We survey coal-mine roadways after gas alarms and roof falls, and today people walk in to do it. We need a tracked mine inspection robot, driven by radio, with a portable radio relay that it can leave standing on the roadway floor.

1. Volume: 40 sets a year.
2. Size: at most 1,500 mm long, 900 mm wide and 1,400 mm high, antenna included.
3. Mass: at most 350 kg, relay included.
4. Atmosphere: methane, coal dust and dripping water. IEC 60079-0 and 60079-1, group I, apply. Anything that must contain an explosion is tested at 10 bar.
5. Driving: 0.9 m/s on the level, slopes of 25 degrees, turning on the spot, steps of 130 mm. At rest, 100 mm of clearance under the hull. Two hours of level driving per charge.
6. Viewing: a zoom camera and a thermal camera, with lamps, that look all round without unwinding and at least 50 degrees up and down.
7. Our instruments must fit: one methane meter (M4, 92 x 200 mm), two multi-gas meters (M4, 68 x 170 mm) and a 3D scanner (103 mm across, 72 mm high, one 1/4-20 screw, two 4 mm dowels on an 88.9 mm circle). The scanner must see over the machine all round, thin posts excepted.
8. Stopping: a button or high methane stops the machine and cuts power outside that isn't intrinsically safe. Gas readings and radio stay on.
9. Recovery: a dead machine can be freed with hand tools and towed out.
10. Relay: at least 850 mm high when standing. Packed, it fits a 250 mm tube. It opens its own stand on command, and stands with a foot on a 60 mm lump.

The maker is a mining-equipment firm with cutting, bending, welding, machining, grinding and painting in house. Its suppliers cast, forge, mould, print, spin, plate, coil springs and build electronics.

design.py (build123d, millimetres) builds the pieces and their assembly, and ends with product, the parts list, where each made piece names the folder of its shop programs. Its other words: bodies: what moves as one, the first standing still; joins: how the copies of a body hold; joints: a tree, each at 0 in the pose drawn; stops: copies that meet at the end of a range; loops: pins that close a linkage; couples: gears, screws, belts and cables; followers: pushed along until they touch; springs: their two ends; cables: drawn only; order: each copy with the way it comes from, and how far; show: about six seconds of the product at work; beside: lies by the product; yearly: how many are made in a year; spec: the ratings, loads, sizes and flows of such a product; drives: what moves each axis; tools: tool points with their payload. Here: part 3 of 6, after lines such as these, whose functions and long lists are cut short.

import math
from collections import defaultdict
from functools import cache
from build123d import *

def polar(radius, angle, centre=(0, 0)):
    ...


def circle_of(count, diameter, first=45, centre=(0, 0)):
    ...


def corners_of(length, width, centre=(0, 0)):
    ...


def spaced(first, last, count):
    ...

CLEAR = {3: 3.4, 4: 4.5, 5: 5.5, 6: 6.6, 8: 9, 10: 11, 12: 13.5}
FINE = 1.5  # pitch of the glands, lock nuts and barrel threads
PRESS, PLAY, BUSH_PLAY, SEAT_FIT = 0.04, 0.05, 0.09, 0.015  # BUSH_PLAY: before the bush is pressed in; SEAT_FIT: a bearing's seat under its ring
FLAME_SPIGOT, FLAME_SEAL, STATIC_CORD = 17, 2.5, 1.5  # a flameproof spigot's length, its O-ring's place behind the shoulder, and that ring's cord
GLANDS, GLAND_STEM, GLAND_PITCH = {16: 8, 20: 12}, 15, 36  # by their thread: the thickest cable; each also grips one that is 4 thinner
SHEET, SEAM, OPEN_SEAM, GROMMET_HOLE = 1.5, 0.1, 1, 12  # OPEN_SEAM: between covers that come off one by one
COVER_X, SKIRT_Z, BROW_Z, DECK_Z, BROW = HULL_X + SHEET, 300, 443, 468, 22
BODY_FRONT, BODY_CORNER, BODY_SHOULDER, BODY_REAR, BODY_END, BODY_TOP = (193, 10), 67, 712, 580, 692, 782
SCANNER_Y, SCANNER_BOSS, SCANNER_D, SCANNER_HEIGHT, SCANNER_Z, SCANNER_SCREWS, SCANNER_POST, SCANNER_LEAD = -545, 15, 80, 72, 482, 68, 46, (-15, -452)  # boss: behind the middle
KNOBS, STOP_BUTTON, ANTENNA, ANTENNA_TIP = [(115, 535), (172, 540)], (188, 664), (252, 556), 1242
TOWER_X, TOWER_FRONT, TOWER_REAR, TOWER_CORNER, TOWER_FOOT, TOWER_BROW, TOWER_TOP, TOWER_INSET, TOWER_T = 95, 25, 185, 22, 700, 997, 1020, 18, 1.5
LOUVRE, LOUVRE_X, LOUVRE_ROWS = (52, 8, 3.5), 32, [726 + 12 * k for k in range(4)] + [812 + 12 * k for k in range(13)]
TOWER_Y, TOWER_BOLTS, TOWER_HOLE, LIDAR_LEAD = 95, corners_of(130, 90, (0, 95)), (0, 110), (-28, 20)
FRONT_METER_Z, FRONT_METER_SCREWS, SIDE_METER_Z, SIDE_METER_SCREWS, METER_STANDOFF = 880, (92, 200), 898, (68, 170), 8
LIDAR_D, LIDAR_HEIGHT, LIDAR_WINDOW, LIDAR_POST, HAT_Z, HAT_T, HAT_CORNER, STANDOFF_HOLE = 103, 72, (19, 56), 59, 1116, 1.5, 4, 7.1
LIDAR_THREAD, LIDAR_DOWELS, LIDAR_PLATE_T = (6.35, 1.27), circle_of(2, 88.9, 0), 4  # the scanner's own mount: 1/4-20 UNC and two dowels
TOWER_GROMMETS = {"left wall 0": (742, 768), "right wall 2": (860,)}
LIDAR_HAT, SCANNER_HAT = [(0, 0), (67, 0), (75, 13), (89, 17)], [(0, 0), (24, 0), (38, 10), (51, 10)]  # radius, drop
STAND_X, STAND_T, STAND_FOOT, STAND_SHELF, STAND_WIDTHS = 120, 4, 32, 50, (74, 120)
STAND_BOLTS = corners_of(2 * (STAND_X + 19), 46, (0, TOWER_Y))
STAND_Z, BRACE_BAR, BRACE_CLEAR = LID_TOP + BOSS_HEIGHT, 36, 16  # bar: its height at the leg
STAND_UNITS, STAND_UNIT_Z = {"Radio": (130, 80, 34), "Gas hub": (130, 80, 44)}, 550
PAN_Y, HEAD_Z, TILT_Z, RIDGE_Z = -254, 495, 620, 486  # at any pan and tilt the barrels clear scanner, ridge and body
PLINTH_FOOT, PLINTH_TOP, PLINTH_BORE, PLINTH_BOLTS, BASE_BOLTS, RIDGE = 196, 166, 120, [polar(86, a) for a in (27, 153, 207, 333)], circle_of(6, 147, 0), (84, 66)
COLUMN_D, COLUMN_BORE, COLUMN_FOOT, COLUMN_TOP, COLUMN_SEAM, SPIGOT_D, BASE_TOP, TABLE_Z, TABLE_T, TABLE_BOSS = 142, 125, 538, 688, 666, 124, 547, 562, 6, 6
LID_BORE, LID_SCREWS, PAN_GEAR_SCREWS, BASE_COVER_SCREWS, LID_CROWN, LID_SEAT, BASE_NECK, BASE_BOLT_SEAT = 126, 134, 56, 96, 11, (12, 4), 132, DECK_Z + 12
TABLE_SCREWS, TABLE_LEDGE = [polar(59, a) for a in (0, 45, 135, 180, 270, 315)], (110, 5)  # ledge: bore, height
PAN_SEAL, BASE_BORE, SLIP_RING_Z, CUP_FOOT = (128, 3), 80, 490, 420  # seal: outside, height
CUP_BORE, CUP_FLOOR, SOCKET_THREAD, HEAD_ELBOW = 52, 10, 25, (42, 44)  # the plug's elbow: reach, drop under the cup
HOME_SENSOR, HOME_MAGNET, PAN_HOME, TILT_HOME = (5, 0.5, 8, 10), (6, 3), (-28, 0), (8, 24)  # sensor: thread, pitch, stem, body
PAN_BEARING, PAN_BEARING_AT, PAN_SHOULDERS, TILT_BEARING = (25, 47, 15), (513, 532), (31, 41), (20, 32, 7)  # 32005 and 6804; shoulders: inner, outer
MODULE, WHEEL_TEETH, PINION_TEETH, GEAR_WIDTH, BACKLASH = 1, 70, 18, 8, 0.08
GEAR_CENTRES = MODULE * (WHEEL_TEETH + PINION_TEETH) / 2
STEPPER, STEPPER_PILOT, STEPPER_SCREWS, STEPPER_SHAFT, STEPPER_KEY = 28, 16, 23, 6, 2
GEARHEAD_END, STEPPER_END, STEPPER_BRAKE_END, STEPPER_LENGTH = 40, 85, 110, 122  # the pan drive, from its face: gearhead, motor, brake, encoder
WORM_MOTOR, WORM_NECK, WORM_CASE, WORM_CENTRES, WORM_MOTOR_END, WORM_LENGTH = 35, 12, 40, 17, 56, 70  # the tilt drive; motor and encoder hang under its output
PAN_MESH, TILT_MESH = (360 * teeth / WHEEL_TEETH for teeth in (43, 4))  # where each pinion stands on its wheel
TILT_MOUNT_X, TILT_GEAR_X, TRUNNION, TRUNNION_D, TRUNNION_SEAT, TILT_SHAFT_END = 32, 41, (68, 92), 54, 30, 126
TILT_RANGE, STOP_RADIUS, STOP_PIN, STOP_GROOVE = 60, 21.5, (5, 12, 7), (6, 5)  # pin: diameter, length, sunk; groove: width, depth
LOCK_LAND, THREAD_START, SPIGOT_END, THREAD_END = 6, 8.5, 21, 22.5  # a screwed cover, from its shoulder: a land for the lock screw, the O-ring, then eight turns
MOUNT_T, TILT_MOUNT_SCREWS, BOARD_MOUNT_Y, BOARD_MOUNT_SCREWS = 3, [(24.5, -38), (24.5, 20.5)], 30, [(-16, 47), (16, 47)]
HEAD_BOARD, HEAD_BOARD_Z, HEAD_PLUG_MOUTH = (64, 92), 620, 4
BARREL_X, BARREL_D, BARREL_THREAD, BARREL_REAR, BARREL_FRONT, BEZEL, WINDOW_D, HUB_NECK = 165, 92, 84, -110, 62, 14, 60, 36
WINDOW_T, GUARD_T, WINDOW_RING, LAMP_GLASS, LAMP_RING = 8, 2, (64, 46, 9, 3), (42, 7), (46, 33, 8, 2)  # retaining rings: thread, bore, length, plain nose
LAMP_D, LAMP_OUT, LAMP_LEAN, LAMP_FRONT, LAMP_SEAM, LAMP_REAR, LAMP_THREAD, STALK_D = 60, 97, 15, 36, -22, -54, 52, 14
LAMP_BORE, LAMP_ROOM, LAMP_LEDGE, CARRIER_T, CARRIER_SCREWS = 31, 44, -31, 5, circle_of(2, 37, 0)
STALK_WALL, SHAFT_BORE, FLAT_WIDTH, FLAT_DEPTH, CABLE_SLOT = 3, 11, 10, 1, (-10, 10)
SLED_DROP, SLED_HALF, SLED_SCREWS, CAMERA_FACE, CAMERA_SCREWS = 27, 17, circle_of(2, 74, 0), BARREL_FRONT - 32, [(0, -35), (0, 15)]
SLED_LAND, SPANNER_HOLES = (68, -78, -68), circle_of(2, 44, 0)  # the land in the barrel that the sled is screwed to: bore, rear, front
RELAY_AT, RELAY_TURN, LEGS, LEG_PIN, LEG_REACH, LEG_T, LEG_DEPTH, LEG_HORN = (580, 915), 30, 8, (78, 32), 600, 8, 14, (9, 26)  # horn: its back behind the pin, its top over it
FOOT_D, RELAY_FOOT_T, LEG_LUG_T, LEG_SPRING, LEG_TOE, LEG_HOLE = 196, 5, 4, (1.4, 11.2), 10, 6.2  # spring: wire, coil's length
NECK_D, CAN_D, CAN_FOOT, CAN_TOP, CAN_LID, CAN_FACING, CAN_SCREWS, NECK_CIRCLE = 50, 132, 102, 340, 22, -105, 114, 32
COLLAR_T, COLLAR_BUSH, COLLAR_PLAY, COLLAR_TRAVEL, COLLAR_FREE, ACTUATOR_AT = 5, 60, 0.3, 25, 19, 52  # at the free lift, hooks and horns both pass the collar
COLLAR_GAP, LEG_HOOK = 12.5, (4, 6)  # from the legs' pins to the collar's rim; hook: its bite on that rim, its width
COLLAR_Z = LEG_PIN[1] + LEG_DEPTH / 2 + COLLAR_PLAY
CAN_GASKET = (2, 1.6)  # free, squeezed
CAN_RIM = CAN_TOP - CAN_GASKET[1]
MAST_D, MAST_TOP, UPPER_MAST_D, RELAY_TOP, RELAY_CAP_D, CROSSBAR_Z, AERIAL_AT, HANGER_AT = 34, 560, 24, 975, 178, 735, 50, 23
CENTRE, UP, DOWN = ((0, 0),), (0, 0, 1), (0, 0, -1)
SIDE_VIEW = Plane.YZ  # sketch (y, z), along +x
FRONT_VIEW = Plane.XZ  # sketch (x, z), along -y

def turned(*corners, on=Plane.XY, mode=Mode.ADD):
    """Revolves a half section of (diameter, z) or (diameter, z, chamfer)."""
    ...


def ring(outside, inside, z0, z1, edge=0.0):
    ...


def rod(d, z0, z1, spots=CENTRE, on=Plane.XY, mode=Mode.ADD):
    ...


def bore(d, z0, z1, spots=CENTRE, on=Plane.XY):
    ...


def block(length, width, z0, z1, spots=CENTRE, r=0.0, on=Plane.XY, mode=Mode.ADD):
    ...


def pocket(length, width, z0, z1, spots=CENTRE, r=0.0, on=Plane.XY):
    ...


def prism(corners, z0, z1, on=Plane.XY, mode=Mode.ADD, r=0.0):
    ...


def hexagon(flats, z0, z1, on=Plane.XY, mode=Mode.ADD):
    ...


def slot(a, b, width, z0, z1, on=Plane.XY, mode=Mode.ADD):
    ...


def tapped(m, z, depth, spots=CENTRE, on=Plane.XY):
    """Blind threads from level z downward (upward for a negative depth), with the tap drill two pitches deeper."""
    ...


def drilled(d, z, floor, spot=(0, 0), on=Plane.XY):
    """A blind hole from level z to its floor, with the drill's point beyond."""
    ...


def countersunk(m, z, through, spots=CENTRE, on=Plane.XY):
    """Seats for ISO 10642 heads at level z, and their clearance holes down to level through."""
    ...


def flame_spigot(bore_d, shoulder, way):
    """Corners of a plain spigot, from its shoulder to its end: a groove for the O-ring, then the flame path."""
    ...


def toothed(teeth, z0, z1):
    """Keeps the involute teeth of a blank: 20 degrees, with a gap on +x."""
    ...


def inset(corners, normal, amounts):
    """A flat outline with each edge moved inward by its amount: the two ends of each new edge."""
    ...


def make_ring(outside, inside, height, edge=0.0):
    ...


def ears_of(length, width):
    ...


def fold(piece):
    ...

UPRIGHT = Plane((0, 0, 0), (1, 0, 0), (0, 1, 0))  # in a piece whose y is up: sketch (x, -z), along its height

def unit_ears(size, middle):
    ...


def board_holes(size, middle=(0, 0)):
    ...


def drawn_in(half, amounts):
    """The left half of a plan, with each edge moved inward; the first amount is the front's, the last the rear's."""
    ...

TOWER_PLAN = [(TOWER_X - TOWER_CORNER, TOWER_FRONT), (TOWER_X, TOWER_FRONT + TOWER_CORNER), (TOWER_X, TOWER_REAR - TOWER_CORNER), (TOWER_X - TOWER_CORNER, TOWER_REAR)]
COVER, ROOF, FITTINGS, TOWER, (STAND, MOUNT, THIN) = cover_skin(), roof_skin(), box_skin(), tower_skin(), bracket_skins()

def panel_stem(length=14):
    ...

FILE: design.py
@cache
def make_stop_button():
    with BuildPart() as part:
        panel_stem(30)
        turned((0, 0), (20, 0), (20, 4), (12, 4), (12, 8), (24, 9), (24, 18, 4), (0, 18))
    return part.part


@cache
def make_antenna():
    with BuildPart() as part:
        panel_stem(18)
        turned((0, 0), (28, 0), (28, 6, 1), (22, 8), (20, 78), (14, 80), (14, 90), (18, 92), (18, ANTENNA_TIP - BODY_TOP, 2), (0, ANTENNA_TIP - BODY_TOP))
    return part.part


# ---------------------------------------------------------------- scanners and tower
def hat(line, hole, at):
    """Spun crown down: line is its inside, as (radius, drop)."""
    corners = [Vector(*p) for p in line + [(0, line[-1][1] + 20)]]
    outside = [(a.X, a.Y) for a, _ in inset(corners, Vector(0, 0, 1), [-HAT_T] * (len(line) - 1) + [0, 0])[:len(line) - 1]]
    way = (corners[-2] - corners[-3]).normalized()
    with BuildPart() as part:
        with BuildSketch(Plane.XZ):
            with BuildLine():
                inner = FilletPolyline(*line, radius=HAT_CORNER)
                outer = FilletPolyline(*outside, (line[-1][0] + HAT_T * way.Y, line[-1][1] - HAT_T * way.X), radius=HAT_CORNER)
                Line(inner @ 0, outer @ 0)
                Line(inner @ 1, outer @ 1)
            make_face()
        revolve(axis=Axis.Z)
        bore(hole, -HAT_T, line[-1][1], [(0, -at)])
    return part.part

@cache
def make_lidar_hat():
    return hat(LIDAR_HAT, CLEAR[5], LIDAR_POST)


@cache
def make_scanner_hat():
    return hat(SCANNER_HAT, CLEAR[4], SCANNER_POST)


def post(d, height, m):
    with BuildPart() as part:
        turned((0, 0), (d, 0, 0.4), (d, height, 0.4), (0, height))
        tapped(m, height, 3 * m)
        tapped(m, 0, -3 * m)
    return part.part


@cache
def make_hat_stud():
    with BuildPart() as part:
        turned((0, -12), (5, -12, 0.4), (5, 0), (0, 0))
        hexagon(10, 0, 22)
    return part.part


@cache
def make_lidar_post():
    return post(12, HAT_Z - TOWER_TOP, 5)


@cache
def make_scanner_post():
    return post(10, SCANNER_HEIGHT + 1, 4)


SCANNER_PLATE_T = 4


@cache
def make_scanner_boss():
    return make_ring(40, 24, SCANNER_Z - SCANNER_PLATE_T - DECK_Z, 0.5)


@cache
def make_scanner_plate():
    with BuildPart() as part:
        block(SCANNER_D + 2, SCANNER_D + 14, -SCANNER_PLATE_T, 0, [(0, 6)], 6)
        bore(4, -SCANNER_PLATE_T, 0, corners_of(SCANNER_SCREWS, SCANNER_SCREWS))
        bore(CLEAR[4], -SCANNER_PLATE_T, 0, [(0, SCANNER_POST)])
        bore(24, -SCANNER_PLATE_T, 0, [(0, SCANNER_BOSS)])
    return part.part


@cache
def make_scanner():
    with BuildPart() as part:
        block(SCANNER_D, SCANNER_D, 0, 4, r=6)
        turned((0, 4), (SCANNER_D, 4), (SCANNER_D, 42), (SCANNER_D - 3, 43), (SCANNER_D - 1, SCANNER_HEIGHT - 6), (SCANNER_D, SCANNER_HEIGHT - 5), (SCANNER_D, SCANNER_HEIGHT, 1), (0, SCANNER_HEIGHT))
        rod(12, -SCANNER_D / 2 - 10, 0, [(SCANNER_LEAD[0], 14)], FRONT_VIEW)
        bore(CLEAR[4], 0, 4, corners_of(SCANNER_SCREWS, SCANNER_SCREWS))
    return part.part


@cache
def make_lidar():
    with BuildPart() as part:
        turned((0, 0), (LIDAR_D, 0, 1), (LIDAR_D, LIDAR_WINDOW[0]), (LIDAR_D - 8, LIDAR_WINDOW[0]), (LIDAR_D - 8, LIDAR_WINDOW[1]), (LIDAR_D, LIDAR_WINDOW[1]), (LIDAR_D, LIDAR_HEIGHT, 3), (0, LIDAR_HEIGHT))
        bore(LIDAR_THREAD[0], 0, 9)
        bore(4.1, 0, 6, LIDAR_DOWELS)
    return part.part


@cache
def make_lidar_screw():
    with BuildPart() as part:
        turned((0, -12.7), (LIDAR_THREAD[0], -12.7, 0.4), (LIDAR_THREAD[0], 0), (9.5, 0), (9.5, LIDAR_THREAD[0], 0.6), (0, LIDAR_THREAD[0]))
        hexagon(4.76, 3, LIDAR_THREAD[0], mode=Mode.SUBTRACT)
    return part.part


LIDAR_HOLES = [(CLEAR[6], CENTRE), (CLEAR[5], [(0, LIDAR_POST)]), (14, [LIDAR_LEAD])]


@cache
def make_lidar_plate():  # stiffens the tower's roof under scanner and post
    with BuildPart() as part:
        block(104, 116, -LIDAR_PLATE_T, 0, [(0, 10)], 8)
        for d, spots in LIDAR_HOLES + [(4, LIDAR_DOWELS)]:
            bore(d, -LIDAR_PLATE_T, 0, spots)
    return part.part


@cache
def make_hat_buffer():
    with BuildPart() as part:
        turned((0, 0), (40, 0), (33.6, -24), (0, -24))
    return part.part


def grommet_planes(facet):
    """On a corner wall of the tower: z points outward."""
    middle = sum(TOWER.corners[facet], Vector()) / 4
    return [Plane((middle.X, middle.Y, z), UP, TOWER.normal[facet]) for z in TOWER_GROMMETS[facet]]


TOWER_FACE = FRONT_VIEW.offset(-TOWER_FRONT)
LOUVRES = [(s * LOUVRE_X, z) for z in LOUVRE_ROWS for s in (-1, 1)]


def louvre_hood(drop):
    """The room under a louvre's hood, sunk by drop; its mouth looks down."""
    length, width, high = LOUVRE
    with BuildPart() as hood:
        with BuildSketch(Plane.XZ.offset(width / 2)):
            Polygon((-length / 2, -TOWER_T - 1), (length / 2, -TOWER_T - 1), (length / 2, -drop), (length / 2 - high, high - drop), (high - length / 2, high - drop), (-length / 2, -drop), align=None)
        extrude(amount=width, dir=(0, 1, 0))
        split(bisect_by=Plane((0, width / 2, -drop), z_dir=(0, -high, -width)))
    return hood.part


@cache
def make_tower_front():
    hood, room = louvre_hood(0) & Pos(0, 0, 10 - TOWER_T) * Box(100, 100, 20), louvre_hood(TOWER_T)
    with BuildPart() as part:
        fold("Tower front")
        add([TOWER_FACE * Pos(spot) * hood for spot in LOUVRES])
        add([TOWER_FACE * Pos(spot) * room for spot in LOUVRES], mode=Mode.SUBTRACT)
        bore(STANDOFF_HOLE, -TOWER_T, 0, corners_of(*FRONT_METER_SCREWS, (0, FRONT_METER_Z)), TOWER_FACE)
        for plane in grommet_planes("left wall 0"):
            bore(GROMMET_HOLE, -TOWER_T, 0, on=plane)
    return part.part


@cache
def make_tower_back():
    with BuildPart() as part:
        fold("Tower back")
        bore(STANDOFF_HOLE, -TOWER_X, TOWER_X, corners_of(*SIDE_METER_SCREWS, (TOWER_Y, SIDE_METER_Z)), SIDE_VIEW)
        for plane in grommet_planes("right wall 2"):
            bore(GROMMET_HOLE, -TOWER_T, 0, on=plane)
    return part.part


@cache
def make_tower_roof():
    with BuildPart() as part:
        fold("Tower roof")
        for d, spots in LIDAR_HOLES + [(CLEAR[4], LIDAR_DOWELS)]:
            bore(d, TOWER_TOP - TOWER_T, TOWER_TOP, [(x, TOWER_Y + y) for x, y in spots])
    return part.part


@cache
def make_tower_floor():
    half = drawn_in(TOWER_PLAN, [TOWER_T + 0.2] * 5)
    with BuildPart() as part:
        prism(half + [(-x, y) for x, y in half[::-1]], 0, 6)
        pocket(80, 110, 0, 6, [TOWER_HOLE], 15)
        bore(6, 0, 6, TOWER_BOLTS)
    return part.part


@cache
def make_tower_leg():
    with BuildPart() as part:
        fold("Tower leg")
        bore(CLEAR[6], TOWER_FOOT - STAND_T, TOWER_FOOT, [(x, y - TOWER_Y) for x, y in TOWER_BOLTS[2:]])
        bore(CLEAR[6], STAND_Z, STAND_Z + STAND_T, [(x, y - TOWER_Y) for x, y in STAND_BOLTS[2:]])
        bore(4, 0, STAND_X, [(v, STAND_UNIT_Z + u) for u, v in ears_of(*STAND_UNITS["Radio"][:2])], SIDE_VIEW)
    return part.part


@cache
def make_tower_brace():  # a cross between the legs, against side sway
    x, z = STAND_X - STAND_T, (TOWER_FOOT - STAND_Z) / 2 - BRACE_CLEAR
    with BuildPart() as part:
        for s in (-1, 1):
            prism([(-s * x, -z), (s * x, z - BRACE_BAR), (s * x, z), (-s * x, BRACE_BAR - z)], -STAND_T / 2, STAND_T / 2)
    return part.part


def meter_plate(screws):
    block(screws[0] + 14, screws[1] + 14, 0, 3, r=5)
    bore(CLEAR[4], 0, 3, corners_of(*screws))


@cache
def make_methane_meter():
    with BuildPart() as part:
        meter_plate(FRONT_METER_SCREWS)
        block(104, 160, 3, 40, r=8)
        with BuildSketch(Plane.XY.offset(40)):
            RectangleRounded(104, 160, 8)
        extrude(amount=14, taper=35)
        pocket(30, 30, 32, 54, corners_of(104, 160), 6)
        rod(7, 32, 35, corners_of(90, 146))  # the case's screws
        pocket(72, 22, 51, 54, [(0, 32)])
        block(80, 4, 54, 56, [(0, 8), (0, -26)])
        block(66, 20, 54, 55, [(0, -9)])
        block(40, 24, 54, 55, [(0, 57)])
        rod(8, 80, 100, [(-30, -30), (30, -30)], UPRIGHT)
        rod(9, -34, 34, [(100, 30)], SIDE_VIEW)
        rod(8, 27, 33, [(x, 95) for x in spaced(-14, 14, 3)])  # the handle's finger ribs
        rod(24, -102, -80, [(0, -18)], UPRIGHT)
        rod(13, 52, 88, [(-27, 26)], SIDE_VIEW)
        rod(18, 52, 62, [(-27, 26)], SIDE_VIEW)
    return part.part


@cache
def make_methane_display():
    with BuildPart() as part:
        block(72, 22, 51, 53.5, [(0, 32)])
    return part.part


@cache
def make_alarm_lamp():
    with BuildPart() as part:
        turned((0, 0), (16, 0), (16, 24, 5), (0, 24))
    return part.part


@cache
def make_air_meter():
    with BuildPart() as part:
        meter_plate(SIDE_METER_SCREWS)
        prism([(-52, -3), (52, -3), (52, -72, 9), (-52, -72, 9)], -74, 74, UPRIGHT)
        pocket(66, 34, 70, 72, [(0, 42)], 3)
        turned((0, 72), (40, 72), (36, 76), (14, 80), (0, 80), on=Plane.XY.shift_origin((0, -10, 0)))
        rod(7, 74, 118, [(-46, -38), (46, -38)], UPRIGHT)
        for x in (-46, 46):  # the carrying strap sags between its posts
            slot((x, 119), (0, 100), 4, 32, 44)
        rod(44, -86, -74, [(0, -38)], UPRIGHT)
        rod(60, -104, -86, [(0, -38)], UPRIGHT)
        bore(5, 56, 70, [(x, -95) for x in spaced(-16, 16, 5)])  # the sensor guard's vents
        rod(20, -64, -52, [(40, 38), (-36, 38)], SIDE_VIEW)
    return part.part


@cache
def make_air_display():
    with BuildPart() as part:
        block(66, 34, 70, 71.5, [(0, 42)], 3)
    return part.part


# ---------------------------------------------------------------- pan-tilt head, about the pan axis
def minor(thread):
    return round(thread - 1.08 * FINE, 1)


def male_spigot(thread, shoulder, way):
    """Corners of a threaded spigot, from its shoulder to its end: the lock screw's land, a relief groove that holds the O-ring, the thread."""
    corners = (thread + 1, 0), (thread + 1, LOCK_LAND, 0.5), (thread - 2.2, LOCK_LAND), (thread - 2.2, THREAD_START), (thread, THREAD_START), (thread, SPIGOT_END, 1)
    return [(d, shoulder + way * z, *edge) for d, z, *edge in corners]


def female_mouth(thread, face, way):
    """Corners of a threaded bore, from its face to the thread's end; the O-ring passes the lock screw's hole freely, and is squeezed behind it."""
    corners = (thread + 1.2, 0, 0.4), (thread + 1.2, LOCK_LAND - 0.3), (thread + 0.2, LOCK_LAND + 0.2), (thread + 0.2, THREAD_START), (thread, THREAD_START), (thread, THREAD_END), (minor(thread), THREAD_END)
    return [(d, face + way * z, *edge) for d, z, *edge in corners]


def cover_thread(face, way, male=False):
    return face + way * THREAD_START, face + way * (SPIGOT_END if male else THREAD_END)


def lock_spot(face, way):
    """A cover's lock screw goes in from below, outside O-ring and flame path."""
    return (0, face + way * LOCK_LAND / 2)


def retaining_ring(size, window, pin):
    """Screwed against a cemented window with a pin spanner; its nose is at z = 0."""
    thread, inside, length, nose = size
    with BuildPart() as part:
        turned((inside, 0), (window - 1, 0), (window - 1, nose), (thread, nose, 0.5), (thread, length, 0.5), (inside, length, 1))
        bore(pin, length - 3, length, circle_of(2, (thread + inside) / 2, 0))
    return part.part


@cache
def make_plinth():
    with BuildPart() as part:
        turned((PLINTH_BORE, DECK_Z), (PLINTH_FOOT, DECK_Z), (PLINTH_FOOT, DECK_Z + 4), (PLINTH_TOP, HEAD_Z), (PLINTH_BORE, HEAD_Z, 0.5))
        bore(CLEAR[6], DECK_Z, HEAD_Z, PLINTH_BOLTS + BASE_BOLTS)
        bore(11, DECK_Z + 8, HEAD_Z, PLINTH_BOLTS)
        bore(11, DECK_Z, BASE_BOLT_SEAT, BASE_BOLTS)
    return part.part


BASE_FLANGE = HEAD_Z + 12


@cache
def make_pan_base():
    seat, (low, high), rim = PAN_BEARING[1] - SEAT_FIT, PAN_BEARING_AT, TABLE_Z - TABLE_LEDGE[1] - 0.5
    with BuildPart() as part:
        turned((BASE_BORE, HEAD_Z, 0.6), (160, HEAD_Z, 0.5), (160, BASE_FLANGE, 1), (BASE_NECK, BASE_FLANGE), (BASE_NECK, HEAD_Z + 22), (154, HEAD_Z + 22, 1), (154, COLUMN_FOOT - 1, 4), (SPIGOT_D, COLUMN_FOOT - 1),
               (SPIGOT_D, rim, 0.5), (TABLE_LEDGE[0] + 2, rim), (TABLE_LEDGE[0] + 2, BASE_TOP),
               (seat, BASE_TOP, 0.4), (seat, high), (PAN_SHOULDERS[1], high), (PAN_SHOULDERS[1], low + PAN_BEARING[2]), (seat, low + PAN_BEARING[2]), (seat, low, 0.4), (BASE_BORE, low))
        bore(CLEAR[6], HEAD_Z, BASE_FLANGE, BASE_BOLTS)
        tapped(5, HEAD_Z, -12, circle_of(4, BASE_COVER_SCREWS))
        tapped(4, BASE_TOP, 10, circle_of(4, PAN_GEAR_SCREWS))
    return part.part


BASE_COVER_T, SLIP_RING_SCREWS, SLIP_PLATE_T, SLIP_PLATE_SCREWS = 6, circle_of(3, 34, 90), 3, circle_of(3, 60, 30)
SLIP_PLATE_Z = SLIP_RING_Z - 3 - SLIP_PLATE_T


@cache
def make_pan_spacer():  # faced to suit its pair of bearings, for no end play when the nut clamps the inner rings against it
    return make_ring(PAN_SHOULDERS[0], PAN_BEARING[0] + PLAY, PAN_BEARING_AT[1] - PAN_BEARING_AT[0] - PAN_BEARING[2])


@cache
def make_base_cover():  # the terminal pot: the socket is screwed into its foot first, and the slip ring's lead is plugged to it from above
    flange, mouth, under, step, floor = BASE_COVER_SCREWS + 12, BASE_BORE - 10, HEAD_Z - BASE_COVER_T, SLIP_PLATE_Z - 14, CUP_FOOT + CUP_FLOOR
    with BuildPart() as part:
        turned((SOCKET_THREAD, CUP_FOOT), (CUP_BORE + 8, CUP_FOOT, 1), (CUP_BORE + 8, step), (mouth + 8, step, 1), (mouth + 8, under), (flange, under, 0.5), (flange, HEAD_Z), *flame_spigot(BASE_BORE, HEAD_Z, 1),
               (mouth, HEAD_Z + FLAME_SPIGOT, 0.5), (mouth, SLIP_PLATE_Z), (CUP_BORE, SLIP_PLATE_Z, 0.5), (CUP_BORE, floor), (SOCKET_THREAD, floor))
        bore(CLEAR[5], under, HEAD_Z, circle_of(4, BASE_COVER_SCREWS))
        tapped(3, SLIP_PLATE_Z, 7, SLIP_PLATE_SCREWS)
    return part.part


@cache
def make_slip_ring_plate():
    with BuildPart() as part:
        ring(BASE_BORE - 10.5, 23, 0, SLIP_PLATE_T)
        bore(4, 0, SLIP_PLATE_T, SLIP_RING_SCREWS)
        bore(CLEAR[3], 0, SLIP_PLATE_T, SLIP_PLATE_SCREWS)
    return part.part


@cache
def make_head_socket():
    with BuildPart() as part:
        turned((0, -GLAND_STEM), (SOCKET_THREAD, -GLAND_STEM, 0.5), (SOCKET_THREAD, 0), (30, 0), (30, 14), (0, 14))
        hexagon(32, 0, 6)
        pocket(19, 6, -GLAND_STEM, 2 - GLAND_STEM)
    return part.part


@cache
def make_head_plug():
    reach, drop = HEAD_ELBOW
    with BuildPart() as part:
        turned((0, 14), (36, 14, 1), (36, 30, 2), (26, 30), (26, drop + 13, 3), (0, drop + 13))
        rod(20, -reach, 0, [(0, drop)], FRONT_VIEW)
    return part.part


@cache
def make_slip_ring_case():
    with BuildPart() as part:
        turned((0, -28), (22, -28, 1), (22, -3), (44, -3), (44, 0), (8.1, 0), (8.1, -6), (14.1, -6), (14.1, -22), (0, -22))
        bore(CLEAR[4], -3, 0, SLIP_RING_SCREWS)
    return part.part


@cache
def make_slip_ring_rotor():
    with BuildPart() as part:
        turned((0, -21.9), (14, -21.9), (14, -6.1), (8, -6.1), (8, 14), (0, 14))
    return part.part


MAGNET_SEAT, TILT_MAGNET = HOME_MAGNET[0] + 0.1, (TILT_HOME[1], -TILT_HOME[0])


@cache
def make_home_sensor():  # sees the magnet in its axis's gear at 0
    m, _, length, body = HOME_SENSOR
    with BuildPart() as part:
        turned((0, -length), (m, -length, 0.4), (m, body), (0, body))
        hexagon(8, 0, 3)
    return part.part


@cache
def make_pan_gear():
    with BuildPart() as part:
        ring(MODULE * (WHEEL_TEETH + 2), PAN_SHOULDERS[1] + 3, 0, GEAR_WIDTH)
        toothed(WHEEL_TEETH, 0, GEAR_WIDTH)
        countersunk(4, GEAR_WIDTH, 0, circle_of(4, PAN_GEAR_SCREWS))
        drilled(MAGNET_SEAT, GEAR_WIDTH, GEAR_WIDTH - HOME_MAGNET[1], PAN_HOME)
    return part.part


GEAR_HUB, PINION_HUB, PINION_KEYWAY = (34, 10), (14, 6), STEPPER_SHAFT / 2 + 1  # hubs: diameter, length; keyway: DIN 6885


@cache
def make_tilt_gear():
    with BuildPart() as part:
        turned((TILT_BEARING[0], 0, 0.5), (MODULE * (WHEEL_TEETH + 2), 0), (MODULE * (WHEEL_TEETH + 2), GEAR_WIDTH), (GEAR_HUB[0], GEAR_WIDTH), (GEAR_HUB[0], GEAR_WIDTH + GEAR_HUB[1], 0.5), (TILT_BEARING[0], GEAR_WIDTH + GEAR_HUB[1], 0.5))
        toothed(WHEEL_TEETH, 0, GEAR_WIDTH)
        bore(5, 0, GEAR_HUB[0], [(0, GEAR_WIDTH + GEAR_HUB[1] / 2)], SIDE_VIEW)
        drilled(MAGNET_SEAT, 0, HOME_MAGNET[1], TILT_MAGNET)
    return part.part


@cache
def make_pinion():
    with BuildPart() as part:
        turned((STEPPER_SHAFT, -PINION_HUB[1]), (PINION_HUB[0], -PINION_HUB[1], 0.3), (PINION_HUB[0], 0), (MODULE * (PINION_TEETH + 2), 0), (MODULE * (PINION_TEETH + 2), GEAR_WIDTH - 0.5), (STEPPER_SHAFT, GEAR_WIDTH - 0.5))
        toothed(PINION_TEETH, 0, GEAR_WIDTH)
        bore(3, -PINION_HUB[0], 0, [(0, -PINION_HUB[1] / 2)], SIDE_VIEW)
        pocket(PINION_KEYWAY, STEPPER_KEY, -PINION_HUB[1], GEAR_WIDTH, [(PINION_KEYWAY / 2, 0)])
    return part.part


STEPPER_HOLES = corners_of(STEPPER_SCREWS, STEPPER_SCREWS)


def stepper_face(depth):
    block(STEPPER, STEPPER, -depth, 0, r=1)
    rod(STEPPER_PILOT - PLAY, 0, 2)
    bore(STEPPER_SHAFT + 0.05, -12, 2)
    bore(3, -8, 0, STEPPER_HOLES)


def stator_plan(side, centre=(0, 0)):
    return [(x, y, 5) for x, y in circle_of(4, side * math.sqrt(2), centre=centre)]


@cache
def make_stepper_case():
    with BuildPart() as part:
        rod(STEPPER - 0.5, -STEPPER_BRAKE_END, -8)
        prism(stator_plan(STEPPER), -STEPPER_END, -GEARHEAD_END)
        rod(STEPPER - 6, -STEPPER_LENGTH, -STEPPER_BRAKE_END)
        stepper_face(8)
    return part.part


WORM_AXIS = (WORM_CENTRES, -WORM_NECK - WORM_MOTOR / 2)


@cache
def make_worm_drive_case():
    width, back = WORM_CENTRES + WORM_MOTOR / 2, -WORM_NECK - WORM_MOTOR
    with BuildPart() as part:
        rod(WORM_CASE, back, -WORM_NECK)
        block(WORM_CASE, width, back, -WORM_NECK, [(0, width / 2)])
        prism(stator_plan(WORM_MOTOR, WORM_AXIS), -WORM_MOTOR_END, -WORM_CASE / 2, SIDE_VIEW)
        rod(STEPPER, -WORM_LENGTH, -WORM_MOTOR_END, [WORM_AXIS], SIDE_VIEW)
        stepper_face(WORM_NECK)
    return part.part


@cache
def make_stepper_shaft():
    with BuildPart() as part:
        rod(STEPPER_SHAFT - 0.02, -11.9, 20)
        pocket(1, STEPPER_SHAFT, 3, 20, [(-STEPPER_SHAFT / 2, 0)])
        block(STEPPER_KEY, STEPPER_KEY - 0.02, 4, 18, [(STEPPER_SHAFT / 2 - 0.2, 0)])
    return part.part


SPINDLE_NUT, SPINDLE_END, SPINDLE_BORE = (38, 10.5), PAN_BEARING_AT[0] - 12, 14
PAN_MOTOR, PAN_MOTOR_POCKET = polar(GEAR_CENTRES, PAN_MESH), 41


@cache
def make_turntable():  # its thick middle centres it in the column's ledge
    spindle, shoulder, boss, under, top = PAN_BEARING[0], PAN_SHOULDERS[0], TABLE_LEDGE[0] - 2 * PLAY, TABLE_Z - TABLE_BOSS, TABLE_Z + TABLE_T
    with BuildPart() as part:
        turned((SPINDLE_BORE, SPINDLE_END), (spindle, SPINDLE_END, 1), (spindle, BASE_TOP), (shoulder, BASE_TOP), (shoulder, under, 5), (boss, under, 0.5), (boss, TABLE_Z),
               (COLUMN_BORE - 1, TABLE_Z, 0.3), (COLUMN_BORE - 1, top, 0.3), (SPINDLE_BORE, top, 1))
        bore(PAN_MOTOR_POCKET, under, TABLE_Z, [PAN_MOTOR])
        bore(CLEAR[3], TABLE_Z, top, TABLE_SCREWS)
        bore(HOME_SENSOR[0], under, top, [PAN_HOME])
        bore(STEPPER_PILOT, TABLE_Z, top, [PAN_MOTOR])
        countersunk(3, TABLE_Z, top, circle_of(4, STEPPER_SCREWS * math.sqrt(2), PAN_MESH + 45, PAN_MOTOR))
        bore(4, under, top, TILT_MOUNT_SCREWS + BOARD_MOUNT_SCREWS)
    return part.part


TRUNNION_NECK, STOP_ARC, PAN_SEAL_TOP, LID_BORE_FLOOR, PAN_GAP, TILT_GAP = 38, TILT_RANGE + 1, COLUMN_FOOT + 2.4, COLUMN_TOP - FLAME_SPIGOT - 1, 0.3, 0.2


@cache
def make_column():
    under, seam = TABLE_Z - TABLE_LEDGE[1], [(COLUMN_D, COLUMN_SEAM), (COLUMN_D - 1, COLUMN_SEAM), (COLUMN_D - 1, COLUMN_SEAM + 1), (COLUMN_D, COLUMN_SEAM + 1)]
    with BuildPart() as part:
        turned((PAN_SEAL[0], COLUMN_FOOT, 0.3), (COLUMN_D - 10, COLUMN_FOOT), (COLUMN_D, COLUMN_FOOT + 20), *seam, (COLUMN_D, COLUMN_TOP, 0.5),
               (LID_BORE, COLUMN_TOP, 0.5), (LID_BORE, LID_BORE_FLOOR), (COLUMN_BORE, LID_BORE_FLOOR), (COLUMN_BORE, TABLE_Z),
               (TABLE_LEDGE[0], TABLE_Z), (TABLE_LEDGE[0], under), (SPIGOT_D + PAN_GAP, under), (SPIGOT_D + PAN_GAP, PAN_SEAL_TOP), (PAN_SEAL[0], PAN_SEAL_TOP))
        bore(TRUNNION_SEAT, -COLUMN_D, COLUMN_D, [(0, TILT_Z)], SIDE_VIEW)
        for s in (-1, 1):
            bore(TRUNNION_NECK + 1, s * TRUNNION[0], s * COLUMN_D, [(0, TILT_Z)], SIDE_VIEW)
        tapped(4, COLUMN_TOP, 10, circle_of(4, LID_SCREWS))
        bore(3, under, TABLE_Z, TABLE_SCREWS)
    return part.part


@cache
def make_column_lid():
    with BuildPart() as part:
        turned((0, LID_CROWN), (COLUMN_D - 36, LID_CROWN), (COLUMN_D + 2, LID_SEAT[1] + 2), (COLUMN_D + 2, 0, 0.5), *flame_spigot(LID_BORE, 0, -1), (LID_BORE - 4, -FLAME_SPIGOT), (LID_BORE - 4, -8), (LID_BORE - 8, -6), (LID_BORE - 8, 4), (0, 4))
        bore(CLEAR[4], 0, LID_CROWN, circle_of(4, LID_SCREWS))
        bore(*LID_SEAT, LID_CROWN, circle_of(4, LID_SCREWS))
    return part.part


@cache
def make_trunnion():
    (face, end), shaft, seat, width = TRUNNION, TILT_BEARING[0], TILT_BEARING[1] - SEAT_FIT, TILT_BEARING[2]
    with BuildPart() as part:
        turned((shaft + TILT_GAP, face - 4.8, 0.5), (TRUNNION_SEAT - 0.1, face - 4.8, 0.5), (TRUNNION_SEAT - 0.1, face), (TRUNNION_NECK, face), (TRUNNION_NECK, face + 4), (TRUNNION_D, face + 4, 1), (TRUNNION_D, end, 1),
               (seat, end, 0.4), (seat, end - width), (seat - 4, end - width), (seat - 4, end - width - 1), (shaft + TILT_GAP, end - width - 1, 0.8))
        with BuildSketch(Plane.XY.offset(end)):  # the stop pin's groove
            with BuildLine(mode=Mode.PRIVATE) as path:
                CenterArc((0, 0), STOP_RADIUS, 180 - STOP_ARC, 2 * STOP_ARC)
            SlotArc(path.wire(), STOP_GROOVE[0])
        extrude(amount=-STOP_GROOVE[1], mode=Mode.SUBTRACT)
    return part.part


TILT_SEALS, TILT_GEAR_SCREW_X, HUB_SCREW_X = (80, 110.5), TILT_GEAR_X + GEAR_WIDTH + GEAR_HUB[1] / 2, 103
SHAFT_FLATS = (-HUB_SCREW_X, TILT_GEAR_SCREW_X, HUB_SCREW_X)


@cache
def make_tilt_shaft():
    d = TILT_BEARING[0] - 0.02
    half = [c for x in TILT_SEALS for c in ((d, x - 1), (d - 2.2, x - 1), (d - 2.2, x + 1), (d, x + 1))] + [(d, TILT_SHAFT_END, 0.8), (SHAFT_BORE, TILT_SHAFT_END, 0.5)]
    with BuildPart() as part:
        turned(*[(c[0], -c[1], *c[2:]) for c in half[::-1]], *half)
        pocket(2 * d, FLAT_WIDTH, d / 2 - FLAT_DEPTH, d, [(0, x) for x in SHAFT_FLATS], on=SIDE_VIEW)
        slot(*[(0, z) for z in CABLE_SLOT], FLAT_WIDTH, 0, d, SIDE_VIEW, Mode.SUBTRACT)
    return part.part


@cache
def make_barrel_hub():
    start, wall = TRUNNION[1], BARREL_X - BARREL_D / 2
    with BuildPart() as part:
        turned((TILT_BEARING[0], start, 0.4), (23.6, start), (23.6, start + 1), (TRUNNION_D, start + 1, 1), (TRUNNION_D, wall - 8, 3), (HUB_NECK - 0.1, wall - 8), (HUB_NECK - 0.1, wall + 9, 0.5), (TILT_BEARING[0], wall + 9, 0.5))
        bore(6, 0, TRUNNION_D, [(0, HUB_SCREW_X)], SIDE_VIEW)
        bore(STOP_PIN[0], start, start + 1 + STOP_PIN[2], [(-STOP_RADIUS, 0)])
    return part.part


def stalk_plane(s):
    """In a barrel, whose z looks forward and y up: z runs up the lamp's stalk."""
    return Plane((0, 0, 0), (0, 0, 1), (*polar(1, 90 + s * LAMP_LEAN), 0))


BARREL_ENDS = [(BARREL_FRONT, -1), (BARREL_REAR, 1)]  # each face, and the way in


def barrel(s):
    inside, (land, rear, front) = minor(BARREL_THREAD), SLED_LAND
    with BuildPart() as part:
        turned((BARREL_D, BARREL_REAR, 0.4), (BARREL_D, BARREL_FRONT, 0.4), *female_mouth(BARREL_THREAD, BARREL_FRONT, -1),
               (inside, front), (land, front), (land, rear, 0.5), (inside, rear), *female_mouth(BARREL_THREAD, BARREL_REAR, 1)[::-1])
        bore(3, rear, front, SLED_SCREWS)
        bore(3, 0, BARREL_D, [lock_spot(*end) for end in BARREL_ENDS], FRONT_VIEW)
        bore(HUB_NECK, 0, -s * BARREL_D, on=SIDE_VIEW)
        bore(STALK_D + 0.1, 0, BARREL_D, on=stalk_plane(s))
    return part.part


@cache
def make_left_barrel():
    return barrel(1)


@cache
def make_right_barrel():
    return barrel(-1)


WINDOW_SEAT = BARREL_FRONT + BEZEL - 4
WINDOW_BACK = WINDOW_SEAT - WINDOW_T
WINDOW_THREAD = (WINDOW_BACK - WINDOW_RING[2] - 1, WINDOW_BACK - 2)


@cache
def make_bezel():
    front, ring_d, (start, end) = BARREL_FRONT + BEZEL, WINDOW_RING[0], WINDOW_THREAD
    with BuildPart() as part:
        turned((76, BARREL_FRONT - SPIGOT_END), *male_spigot(BARREL_THREAD, BARREL_FRONT, -1)[::-1], (BARREL_D - 1, BARREL_FRONT), (BARREL_D - 1, front, 1.5), (WINDOW_D - 8, front, 2), (WINDOW_D - 8, WINDOW_SEAT),
               (WINDOW_D + 0.2, WINDOW_SEAT), (WINDOW_D + 0.2, WINDOW_BACK, 0.3), (minor(ring_d), WINDOW_BACK), (minor(ring_d), end), (ring_d, end), (ring_d, start), (76, start))
        for s in (-1, 1):  # for a hook spanner
            drilled(5, s * BARREL_D / 2, s * (BARREL_D / 2 - 5), (0, BARREL_FRONT + BEZEL / 2), FRONT_VIEW)
    return part.part


@cache
def make_window_ring():
    return retaining_ring(WINDOW_RING, WINDOW_D, 3)


@cache
def make_barrel_cap():
    with BuildPart() as part:
        turned((0, BARREL_REAR - 20), (BARREL_D, BARREL_REAR - 20, 13), (BARREL_D, BARREL_REAR), *male_spigot(BARREL_THREAD, BARREL_REAR, 1), (76, BARREL_REAR + SPIGOT_END), (76, BARREL_REAR - 9), (0, BARREL_REAR - 9))
        bore(5, BARREL_REAR - 20, BARREL_REAR - 16, SPANNER_HOLES)  # for a pin spanner
    return part.part


@cache
def make_window_guard():
    with BuildPart() as part:
        rod(WINDOW_D, -GUARD_T, 0)
        bore(16, -GUARD_T, 0)
        for k in range(6):
            prism([polar(r, 60 * k + a) for r, a in ((11, -20), (21, -25), (21.5, 0), (21, 25), (11, 20))], -GUARD_T, 0, mode=Mode.SUBTRACT, r=1)
    return part.part


SHADE_T, SHADE_ARC, SHADE_SPAN = 1.5, 100, (BARREL_FRONT - 28, BARREL_FRONT + BEZEL + 30)
SHADE_RAIL, RAIL_FOOT, SHADE_RAIL_AT, SHADE_SCREWS = (10, 72, 6), (14, 1), BARREL_FRONT - 16, circle_of(2, 32, 90, (0, -12))  # rail: width, length, thickness; foot: length, height
SHADE_R = math.hypot(BARREL_D / 2 + SHADE_RAIL[2], SHADE_RAIL[0] / 2)
BARREL_TOP = Plane((0, 0, SHADE_RAIL_AT), (1, 0, 0), (0, 1, 0))

@cache
def make_shade_rail():  # welded on by its foot, clear of the bezel's thread, so that no screw enters the barrel's wall
    with BuildPart() as part:
        block(*SHADE_RAIL[:2], 0, SHADE_RAIL[2], r=2)
        pocket(*SHADE_RAIL[:2], 0, RAIL_FOOT[1], [(0, -RAIL_FOOT[0])])
        bore(4, 0, SHADE_RAIL[2], SHADE_SCREWS)
    return part.part


@cache
def make_sun_shade():
    with BuildPart() as part:
        with BuildSketch(Plane.XZ.rotated((0, 0, 90 - SHADE_ARC / 2))):
            with Locations((SHADE_R, SHADE_SPAN[0])):
                Rectangle(SHADE_T, SHADE_SPAN[1] - SHADE_SPAN[0], align=Align.MIN)
        revolve(axis=Axis.Z, revolution_arc=SHADE_ARC)
        bore(CLEAR[4], 0, BARREL_D, SHADE_SCREWS, BARREL_TOP)
    return part.part


@cache
def make_camera_sled():
    with BuildPart() as part:
        fold("Camera sled")
        bore(CLEAR[3], SLED_LAND[1] - SHEET, SLED_LAND[1], SLED_SCREWS)
        bore(CLEAR[4], SLED_DROP, SLED_DROP + SHEET, CAMERA_SCREWS, FRONT_VIEW)
    return part.part


CAMERAS = {"left": (100, 44), "right": (80, 38)}  # length, lens


@cache
def make_camera(length, lens):
    with BuildPart() as part:
        block(46, 2 * SLED_DROP, CAMERA_FACE - length, CAMERA_FACE, r=6)
        turned((0, CAMERA_FACE), (lens, CAMERA_FACE), (lens, BARREL_FRONT, 1), (lens - 6, BARREL_FRONT), (lens - 14, BARREL_FRONT - 4), (0, BARREL_FRONT - 2))
        bore(4, SLED_DROP - 8, SLED_DROP, CAMERA_SCREWS, FRONT_VIEW)
    return part.part


@cache
def make_lamp_stalk():
    return make_ring(STALK_D, STALK_D - 2 * STALK_WALL, LAMP_OUT - minor(BARREL_THREAD) / 2 - LAMP_D / 2 + 7)


LAMP_GLASS_FRONT = LAMP_FRONT - 1 - LAMP_RING[2]
LAMP_GLASS_SEAT, LAMP_RING_THREAD = LAMP_GLASS_FRONT - LAMP_GLASS[1], (LAMP_FRONT, LAMP_GLASS_FRONT + FINE)


@cache
def make_lamp_body():  # both of its threads lie clear of the stalk's weld
    ring_d, seat, end = LAMP_RING[0], LAMP_GLASS[0] + 0.2, LAMP_RING_THREAD[1]
    with BuildPart() as part:
        turned((LAMP_D, LAMP_SEAM, 0.4), (LAMP_D, LAMP_FRONT, 2), (ring_d, LAMP_FRONT), (ring_d, end), (minor(ring_d), end), (minor(ring_d), LAMP_GLASS_FRONT), (seat, LAMP_GLASS_FRONT, 0.3), (seat, LAMP_GLASS_SEAT),
               (LAMP_BORE, LAMP_GLASS_SEAT), (LAMP_BORE, LAMP_LEDGE, 0.3), (LAMP_ROOM, LAMP_LEDGE), (LAMP_ROOM, LAMP_SEAM - SPIGOT_END, 0.5), *male_spigot(LAMP_THREAD, LAMP_SEAM, -1)[::-1])
        bore(STALK_D + 0.1, 0, LAMP_D, on=FRONT_VIEW)
        tapped(3, LAMP_LEDGE, -7, CARRIER_SCREWS)
    return part.part


@cache
def make_lamp_ring():
    return retaining_ring(LAMP_RING, LAMP_GLASS[0], 2)


@cache
def make_lamp_carrier():  # holds the module still in the body, so that the back screws on without a lead
    with BuildPart() as part:
        rod(LAMP_ROOM - 0.5, -CARRIER_T, 0)
        bore(6, -CARRIER_T, 0)
        bore(CLEAR[3], -CARRIER_T, 0, CARRIER_SCREWS)
    return part.part


@cache
def make_lamp_back():
    d, floor = LAMP_D + 4, LAMP_SEAM - THREAD_END - 2.5
    ribs = [c for z in (LAMP_REAR + 7, LAMP_REAR + 14, LAMP_REAR + 21) for c in ((d, z), (d - 6, z), (d - 6, z + 3), (d, z + 3))]
    with BuildPart() as part:
        turned((0, LAMP_REAR), (d, LAMP_REAR, 4), *ribs, (d, LAMP_SEAM, 0.5), *female_mouth(LAMP_THREAD, LAMP_SEAM, -1), (minor(LAMP_THREAD), floor), (0, floor))
        bore(3, 0, d, [lock_spot(LAMP_SEAM, -1)], FRONT_VIEW)
        bore(5, LAMP_REAR, LAMP_REAR + 3.5, SPANNER_HOLES)  # for a pin spanner
    return part.part


@cache
def make_lamp_module():
    with BuildPart() as part:
        turned((0, -8), (6, -8, 0.4), (6, 0), (24, 0), (24, 20), (18, 23), (18, 36), (30, 49), (27, 49), (8, 37), (0, 39))
    return part.part


TILT_MOTOR = polar(GEAR_CENTRES, 90 + TILT_MESH, (0, TILT_Z))


@cache
def make_tilt_motor_mount():
    with BuildPart() as part:
        fold("Tilt motor mount")
        bore(STEPPER_PILOT + 0.2, 0, COLUMN_D, [TILT_MOTOR], SIDE_VIEW)
        bore(CLEAR[3], 0, COLUMN_D, corners_of(STEPPER_SCREWS, STEPPER_SCREWS, TILT_MOTOR), SIDE_VIEW)
        bore(CLEAR[4], TABLE_Z, TILT_Z, TILT_MOUNT_SCREWS)
        bore(HOME_SENSOR[0], 0, COLUMN_D, [(TILT_HOME[0], TILT_Z + TILT_HOME[1])], SIDE_VIEW)
    return part.part


@cache
def make_board_mount():
    with BuildPart() as part:
        fold("Board mount")
        bore(4.2, -COLUMN_D, 0, board_holes(HEAD_BOARD, (0, HEAD_BOARD_Z)), FRONT_VIEW)
        bore(CLEAR[4], TABLE_Z, TILT_Z, BOARD_MOUNT_SCREWS)
        pocket(46, 72, -COLUMN_D, 0, [(0, HEAD_BOARD_Z)], 6, FRONT_VIEW)
    return part.part


# ---------------------------------------------------------------- relay
NECK_SCREWS, CAN_FLOOR_SCREWS, CAN_WALL, CAN_FLOOR, CHANNEL = circle_of(3, NECK_CIRCLE, 0), circle_of(3, 50, 60), 4, 6, (38, 36, 296)  # channel: back, width, top
ACTUATOR_FOOT, ACTUATOR_LENGTH, ACTUATOR_SCREWS = 112, 126, [(-10, 6), (10, 6), (0, 138)]
LID_FITTINGS = {"gland": polar(44, -50), "button": polar(44, 45), "charge": (40, 0), "sockets": [polar(40, 100), polar(40, 260)]}
RELAY_RADIO = (50, 44, 30)
RELAY_RADIO_AT, RELAY_BATTERY_SCREWS, BATTERY_BOSS, CAN_BOSS, TAPPING_HOLE = (-6, 0), [(-6, -43), (-6, 43)], 7, 12, (2.8, 11)


@cache
def make_relay_foot():
    with BuildPart() as part:
        rod(FOOT_D, 0, RELAY_FOOT_T)
        countersunk(5, 0, RELAY_FOOT_T, circle_of(3, NECK_CIRCLE, CAN_FACING))
        for k in range(LEGS):
            prism([polar(r, 360 * (k + 0.5) / LEGS + a) for r, a in ((FOOT_D / 2 - 14, -3), (FOOT_D / 2 + 4, -9), (FOOT_D / 2 + 4, 9), (FOOT_D / 2 - 14, 3))], 0, RELAY_FOOT_T, mode=Mode.SUBTRACT)
    return part.part


@cache
def make_leg_lug():
    with BuildPart() as part:
        rod(18, -LEG_LUG_T / 2, LEG_LUG_T / 2)
        prism([(-9, 0), (-9, RELAY_FOOT_T - LEG_PIN[1]), (16, RELAY_FOOT_T - LEG_PIN[1]), (9, 0)], -LEG_LUG_T / 2, LEG_LUG_T / 2)
        bore(LEG_HOLE, -LEG_LUG_T, LEG_LUG_T)
    return part.part


@cache
def make_relay_leg():
    """About its pin. Folded, its hook hangs on the collar's wall, and pulls only across the actuator's stroke. Open, it lies on the floor as it finds it:
    the collar comes down behind its horn with the tip up to 75 high, and stops it there, long before the mast could tip off its foot plate."""
    half, reach, floor, stop = LEG_DEPTH / 2, LEG_REACH - LEG_PIN[0], -LEG_PIN[1], RELAY_FOOT_T - LEG_PIN[1]
    (bite, width), rim, inside = LEG_HOOK, LEG_HORN[1] + COLLAR_TRAVEL, COLLAR_GAP + COLLAR_T + COLLAR_PLAY
    hook = [(rim + 3 * width, half), (rim + 1 + width, inside + width), (rim - bite, inside + width, 1), (rim - bite, inside, 1), (rim + 1, inside), (rim + 1, half)]
    with BuildPart() as part:
        prism([(half, half, 1.5), (half, LEG_HORN[1], 2), (-LEG_HORN[0], LEG_HORN[1], 2), (-LEG_HORN[0], -half, 2), (LEG_TOE - 3, -half), (LEG_TOE, stop), (LEG_TOE + 7, stop), (LEG_TOE + 14, -half), (reach - 30, floor + 3), (reach - 26, floor), (reach, floor, 2), (reach, floor + 13, 3), (reach - 14, floor + 13),
               (reach - 14, floor + 9), (reach - 26, floor + 9), (reach - 26, floor + 14), (0.55 * reach, -8), (0.5 * reach, -3), *hook], -LEG_T / 2, LEG_T / 2)
        bore(LEG_HOLE, -LEG_T, LEG_T)
    return part.part


SPRING_TIPS = ((-9, RELAY_FOOT_T - LEG_PIN[1] + LEG_SPRING[0] / 2), (22, LEG_DEPTH / 2 + LEG_SPRING[0] / 2))


@cache
def make_leg_spring():
    wire, coil = LEG_SPRING
    with BuildPart() as part:
        ring(8 + 2 * wire, 8, 0, coil)
        slot((-4.7, 0), SPRING_TIPS[0], wire, coil - wire, coil)
        slot((0, 4.7), SPRING_TIPS[1], wire, 0, wire)
        rod(wire, -LEG_T + 2, wire, [SPRING_TIPS[1]])
    return part.part


@cache
def make_relay_neck():
    shoulder = COLLAR_Z + COLLAR_T + COLLAR_TRAVEL
    with BuildPart() as part:
        turned((0, RELAY_FOOT_T), (NECK_D - COLLAR_PLAY, RELAY_FOOT_T, 0.8), (NECK_D - COLLAR_PLAY, shoulder), (NECK_D + 10, shoulder), (90, CAN_FOOT - 10), (90, CAN_FOOT, 0.5), (0, CAN_FOOT))
        tapped(5, RELAY_FOOT_T, -12, NECK_SCREWS)
        tapped(5, CAN_FOOT, 12, CAN_FLOOR_SCREWS)
    return part.part


@cache
def make_release_collar():
    rim, top = 2 * (LEG_PIN[0] - COLLAR_GAP), LEG_PIN[1] + LEG_HORN[1] - COLLAR_Z
    with BuildPart() as part:
        turned((COLLAR_BUSH, 0, 0.5), (rim, 0, 1), (rim, top, 0.6), (rim - 2 * COLLAR_T, top), (rim - 2 * COLLAR_T, COLLAR_T, 2), (COLLAR_BUSH, COLLAR_T))
        countersunk(4, 0, COLLAR_T, [(ACTUATOR_AT, 0)])
    return part.part


@cache
def make_collar_bush():
    with BuildPart() as part:
        turned((NECK_D, RELAY_FOOT_T - COLLAR_Z, 0.6), (COLLAR_BUSH + 2, RELAY_FOOT_T - COLLAR_Z, 0.6), (COLLAR_BUSH + 2, 0), (COLLAR_BUSH + 2 * PRESS, 0), (COLLAR_BUSH + 2 * PRESS, COLLAR_T, 0.5), (NECK_D, COLLAR_T, 0.6))
    return part.part


@cache
def make_canister():  # its paint is antistatic, and earthed through neck and foot
    back, width, top = CHANNEL
    bead = [(CAN_D, CAN_TOP - 22), (CAN_D + 4, CAN_TOP - 20), (CAN_D + 4, CAN_TOP - 16), (CAN_D, CAN_TOP - 14)]
    with BuildPart() as part:
        turned((0, CAN_FOOT), (CAN_D, CAN_FOOT, 4), *bead, (CAN_D, CAN_TOP - 10), (CAN_D + 4, CAN_TOP - 8), (CAN_D + 4, CAN_RIM), (CAN_D - 2 * CAN_WALL, CAN_RIM), (CAN_D - 2 * CAN_WALL, CAN_FOOT + CAN_FLOOR), (0, CAN_FOOT + CAN_FLOOR))
        block(CAN_D / 2 - back - 1, width + 2 * CAN_WALL, CAN_FOOT + 4, top + CAN_WALL, [(back - CAN_WALL + (CAN_D / 2 - back - 1) / 2, 0)])
        pocket(CAN_D, width, CAN_FOOT, top, [(back + CAN_D / 2, 0)], 3)
        rod(CAN_BOSS, CAN_RIM - 20, CAN_RIM, circle_of(4, CAN_SCREWS, 0))
        bore(5, CAN_RIM - 12, CAN_RIM, circle_of(4, CAN_SCREWS, 0))
        countersunk(5, CAN_FOOT + CAN_FLOOR, CAN_FOOT, CAN_FLOOR_SCREWS)
        rod(10, back - TAPPING_HOLE[1] - 2, back, [(y, ACTUATOR_FOOT + z) for y, z in ACTUATOR_SCREWS], SIDE_VIEW)
        bore(TAPPING_HOLE[0], back - TAPPING_HOLE[1], back, [(y, ACTUATOR_FOOT + z) for y, z in ACTUATOR_SCREWS], SIDE_VIEW)
        bore(16.5, back - 8, back, [(0, top - 22)], SIDE_VIEW)
        seat = CAN_FOOT + CAN_FLOOR + BATTERY_BOSS
        rod(CAN_BOSS, CAN_FOOT, seat, RELAY_BATTERY_SCREWS)
        bore(TAPPING_HOLE[0], seat - TAPPING_HOLE[1], seat, RELAY_BATTERY_SCREWS)
    return part.part


@cache
def make_canister_gasket():
    half = CAN_GASKET[0] / 2
    with BuildPart() as part:
        ring(CAN_D + 4, CAN_D - 2 * CAN_WALL, -half, half)
        rod(CAN_BOSS, -half, half, circle_of(4, CAN_SCREWS, 0))
        bore(CLEAR[4], -half, half, circle_of(4, CAN_SCREWS, 0))
    return part.part


@cache
def make_actuator_case():
    back = CHANNEL[0] - ACTUATOR_AT
    with BuildPart() as part:
        turned((8.1, 14), (18, 14), (18, 30), (22, 32), (22, ACTUATOR_LENGTH, 1), (0, ACTUATOR_LENGTH), (0, 20 + COLLAR_TRAVEL + 6), (12, 20 + COLLAR_TRAVEL + 6), (12, 20), (8.1, 20))
        block(3, 29, 0, ACTUATOR_LENGTH + 18, [(back + 1.5, 0)])
        block(3, 8, 32, ACTUATOR_LENGTH - 4, [(back + 3.5, 0)])
        block(23, 29, 11, 19, [(back + 11.5, 0)], 1)
        rod(5, 19, ACTUATOR_LENGTH - 20, [(5, -12)])
        ring(24, 20, 40, 48)
        bore(8.1, 11, 20)
        bore(3.8, back, back + 3, ACTUATOR_SCREWS, SIDE_VIEW)
    return part.part


@cache
def make_actuator_rod():
    end, piston = COLLAR_Z + COLLAR_T - ACTUATOR_FOOT, 20
    with BuildPart() as part:
        turned((4, end), (8, end), (8, piston), (11.9, piston), (11.9, piston + 6), (0, piston + 6), (0, end + 10), (4, end + 10))
    return part.part


@cache
def make_tapping_screw():
    with BuildPart() as part:
        turned((0, -13), (3.5, -13, 1.4), (3.5, 0), (6.6, 0), (6.6, 2.9, 1.1), (0, 2.9))
    return part.part


@cache
def make_relay_button():
    with BuildPart() as part:
        panel_stem()
        turned((0, 0), (22, 0), (22, 4), (18, 4), (18, 12, 3), (0, 12))
    return part.part


@cache
def make_relay_socket():
    with BuildPart() as part:
        panel_stem()
        turned((0, 0), (22, 0), (22, 6, 1.5), (0, 6))
    return part.part


@cache
def make_aerial_socket():
    with BuildPart() as part:
        turned((0, -8), (8, -8, 0.5), (8, 0), (12, 0), (12, 6), (8, 6), (8, 20), (5, 24), (0, 24))
    return part.part


@cache
def make_relay_battery():
    with BuildPart() as part:
        block(56, 70, 0, 140, [RELAY_RADIO_AT], 13)
        block(16, 98, BATTERY_BOSS, BATTERY_BOSS + 3, [RELAY_RADIO_AT], 4)
        bore(3.8, BATTERY_BOSS, BATTERY_BOSS + 3, RELAY_BATTERY_SCREWS)
    return part.part


MAST_SOCKET, MAST_WALL, MAST_PLUG = 16, 1.5, (20, 3)  # plug: length in the tube, flange


@cache
def make_canister_lid():
    with BuildPart() as part:
        turned((0, 0), (CAN_D + 4, 0, 0.5), (CAN_D + 4, CAN_LID, 3), (MAST_D + 0.1, CAN_LID, 0.5), (MAST_D + 0.1, CAN_LID - MAST_SOCKET), (0, CAN_LID - MAST_SOCKET))
        bore(CLEAR[4], 0, CAN_LID, circle_of(4, CAN_SCREWS, 0))
        bore(8, CAN_LID - 4, CAN_LID, circle_of(4, CAN_SCREWS, 0))
        bore(16, 0, CAN_LID, [LID_FITTINGS[name] for name in ("gland", "button", "charge")])
        bore(8, 0, CAN_LID, LID_FITTINGS["sockets"])
        tapped(4, 0, -10, unit_ears(RELAY_RADIO, RELAY_RADIO_AT))
    return part.part


MAST_FOOT, RELAY_CAP_T, CROSSBAR_T = CAN_TOP + CAN_LID - MAST_SOCKET, 3, 8
MAST_END, CAP_SKIRT = RELAY_TOP - RELAY_CAP_T, (2, 27)  # skirt: wall, height


@cache
def make_lower_mast():
    return make_ring(MAST_D, MAST_D - 2 * MAST_WALL, MAST_TOP - MAST_FOOT)


@cache
def make_mast_collar():
    with BuildPart() as part:
        turned((0, -40), (MAST_D - 2 * MAST_WALL - 0.1, -40, 0.6), (MAST_D - 2 * MAST_WALL - 0.1, -20), (MAST_D + 3, -20, 0.6), (MAST_D + 3, 8, 1.5), (UPPER_MAST_D + 0.1, 8, 0.5), (UPPER_MAST_D + 0.1, -20), (0, -20))
    return part.part
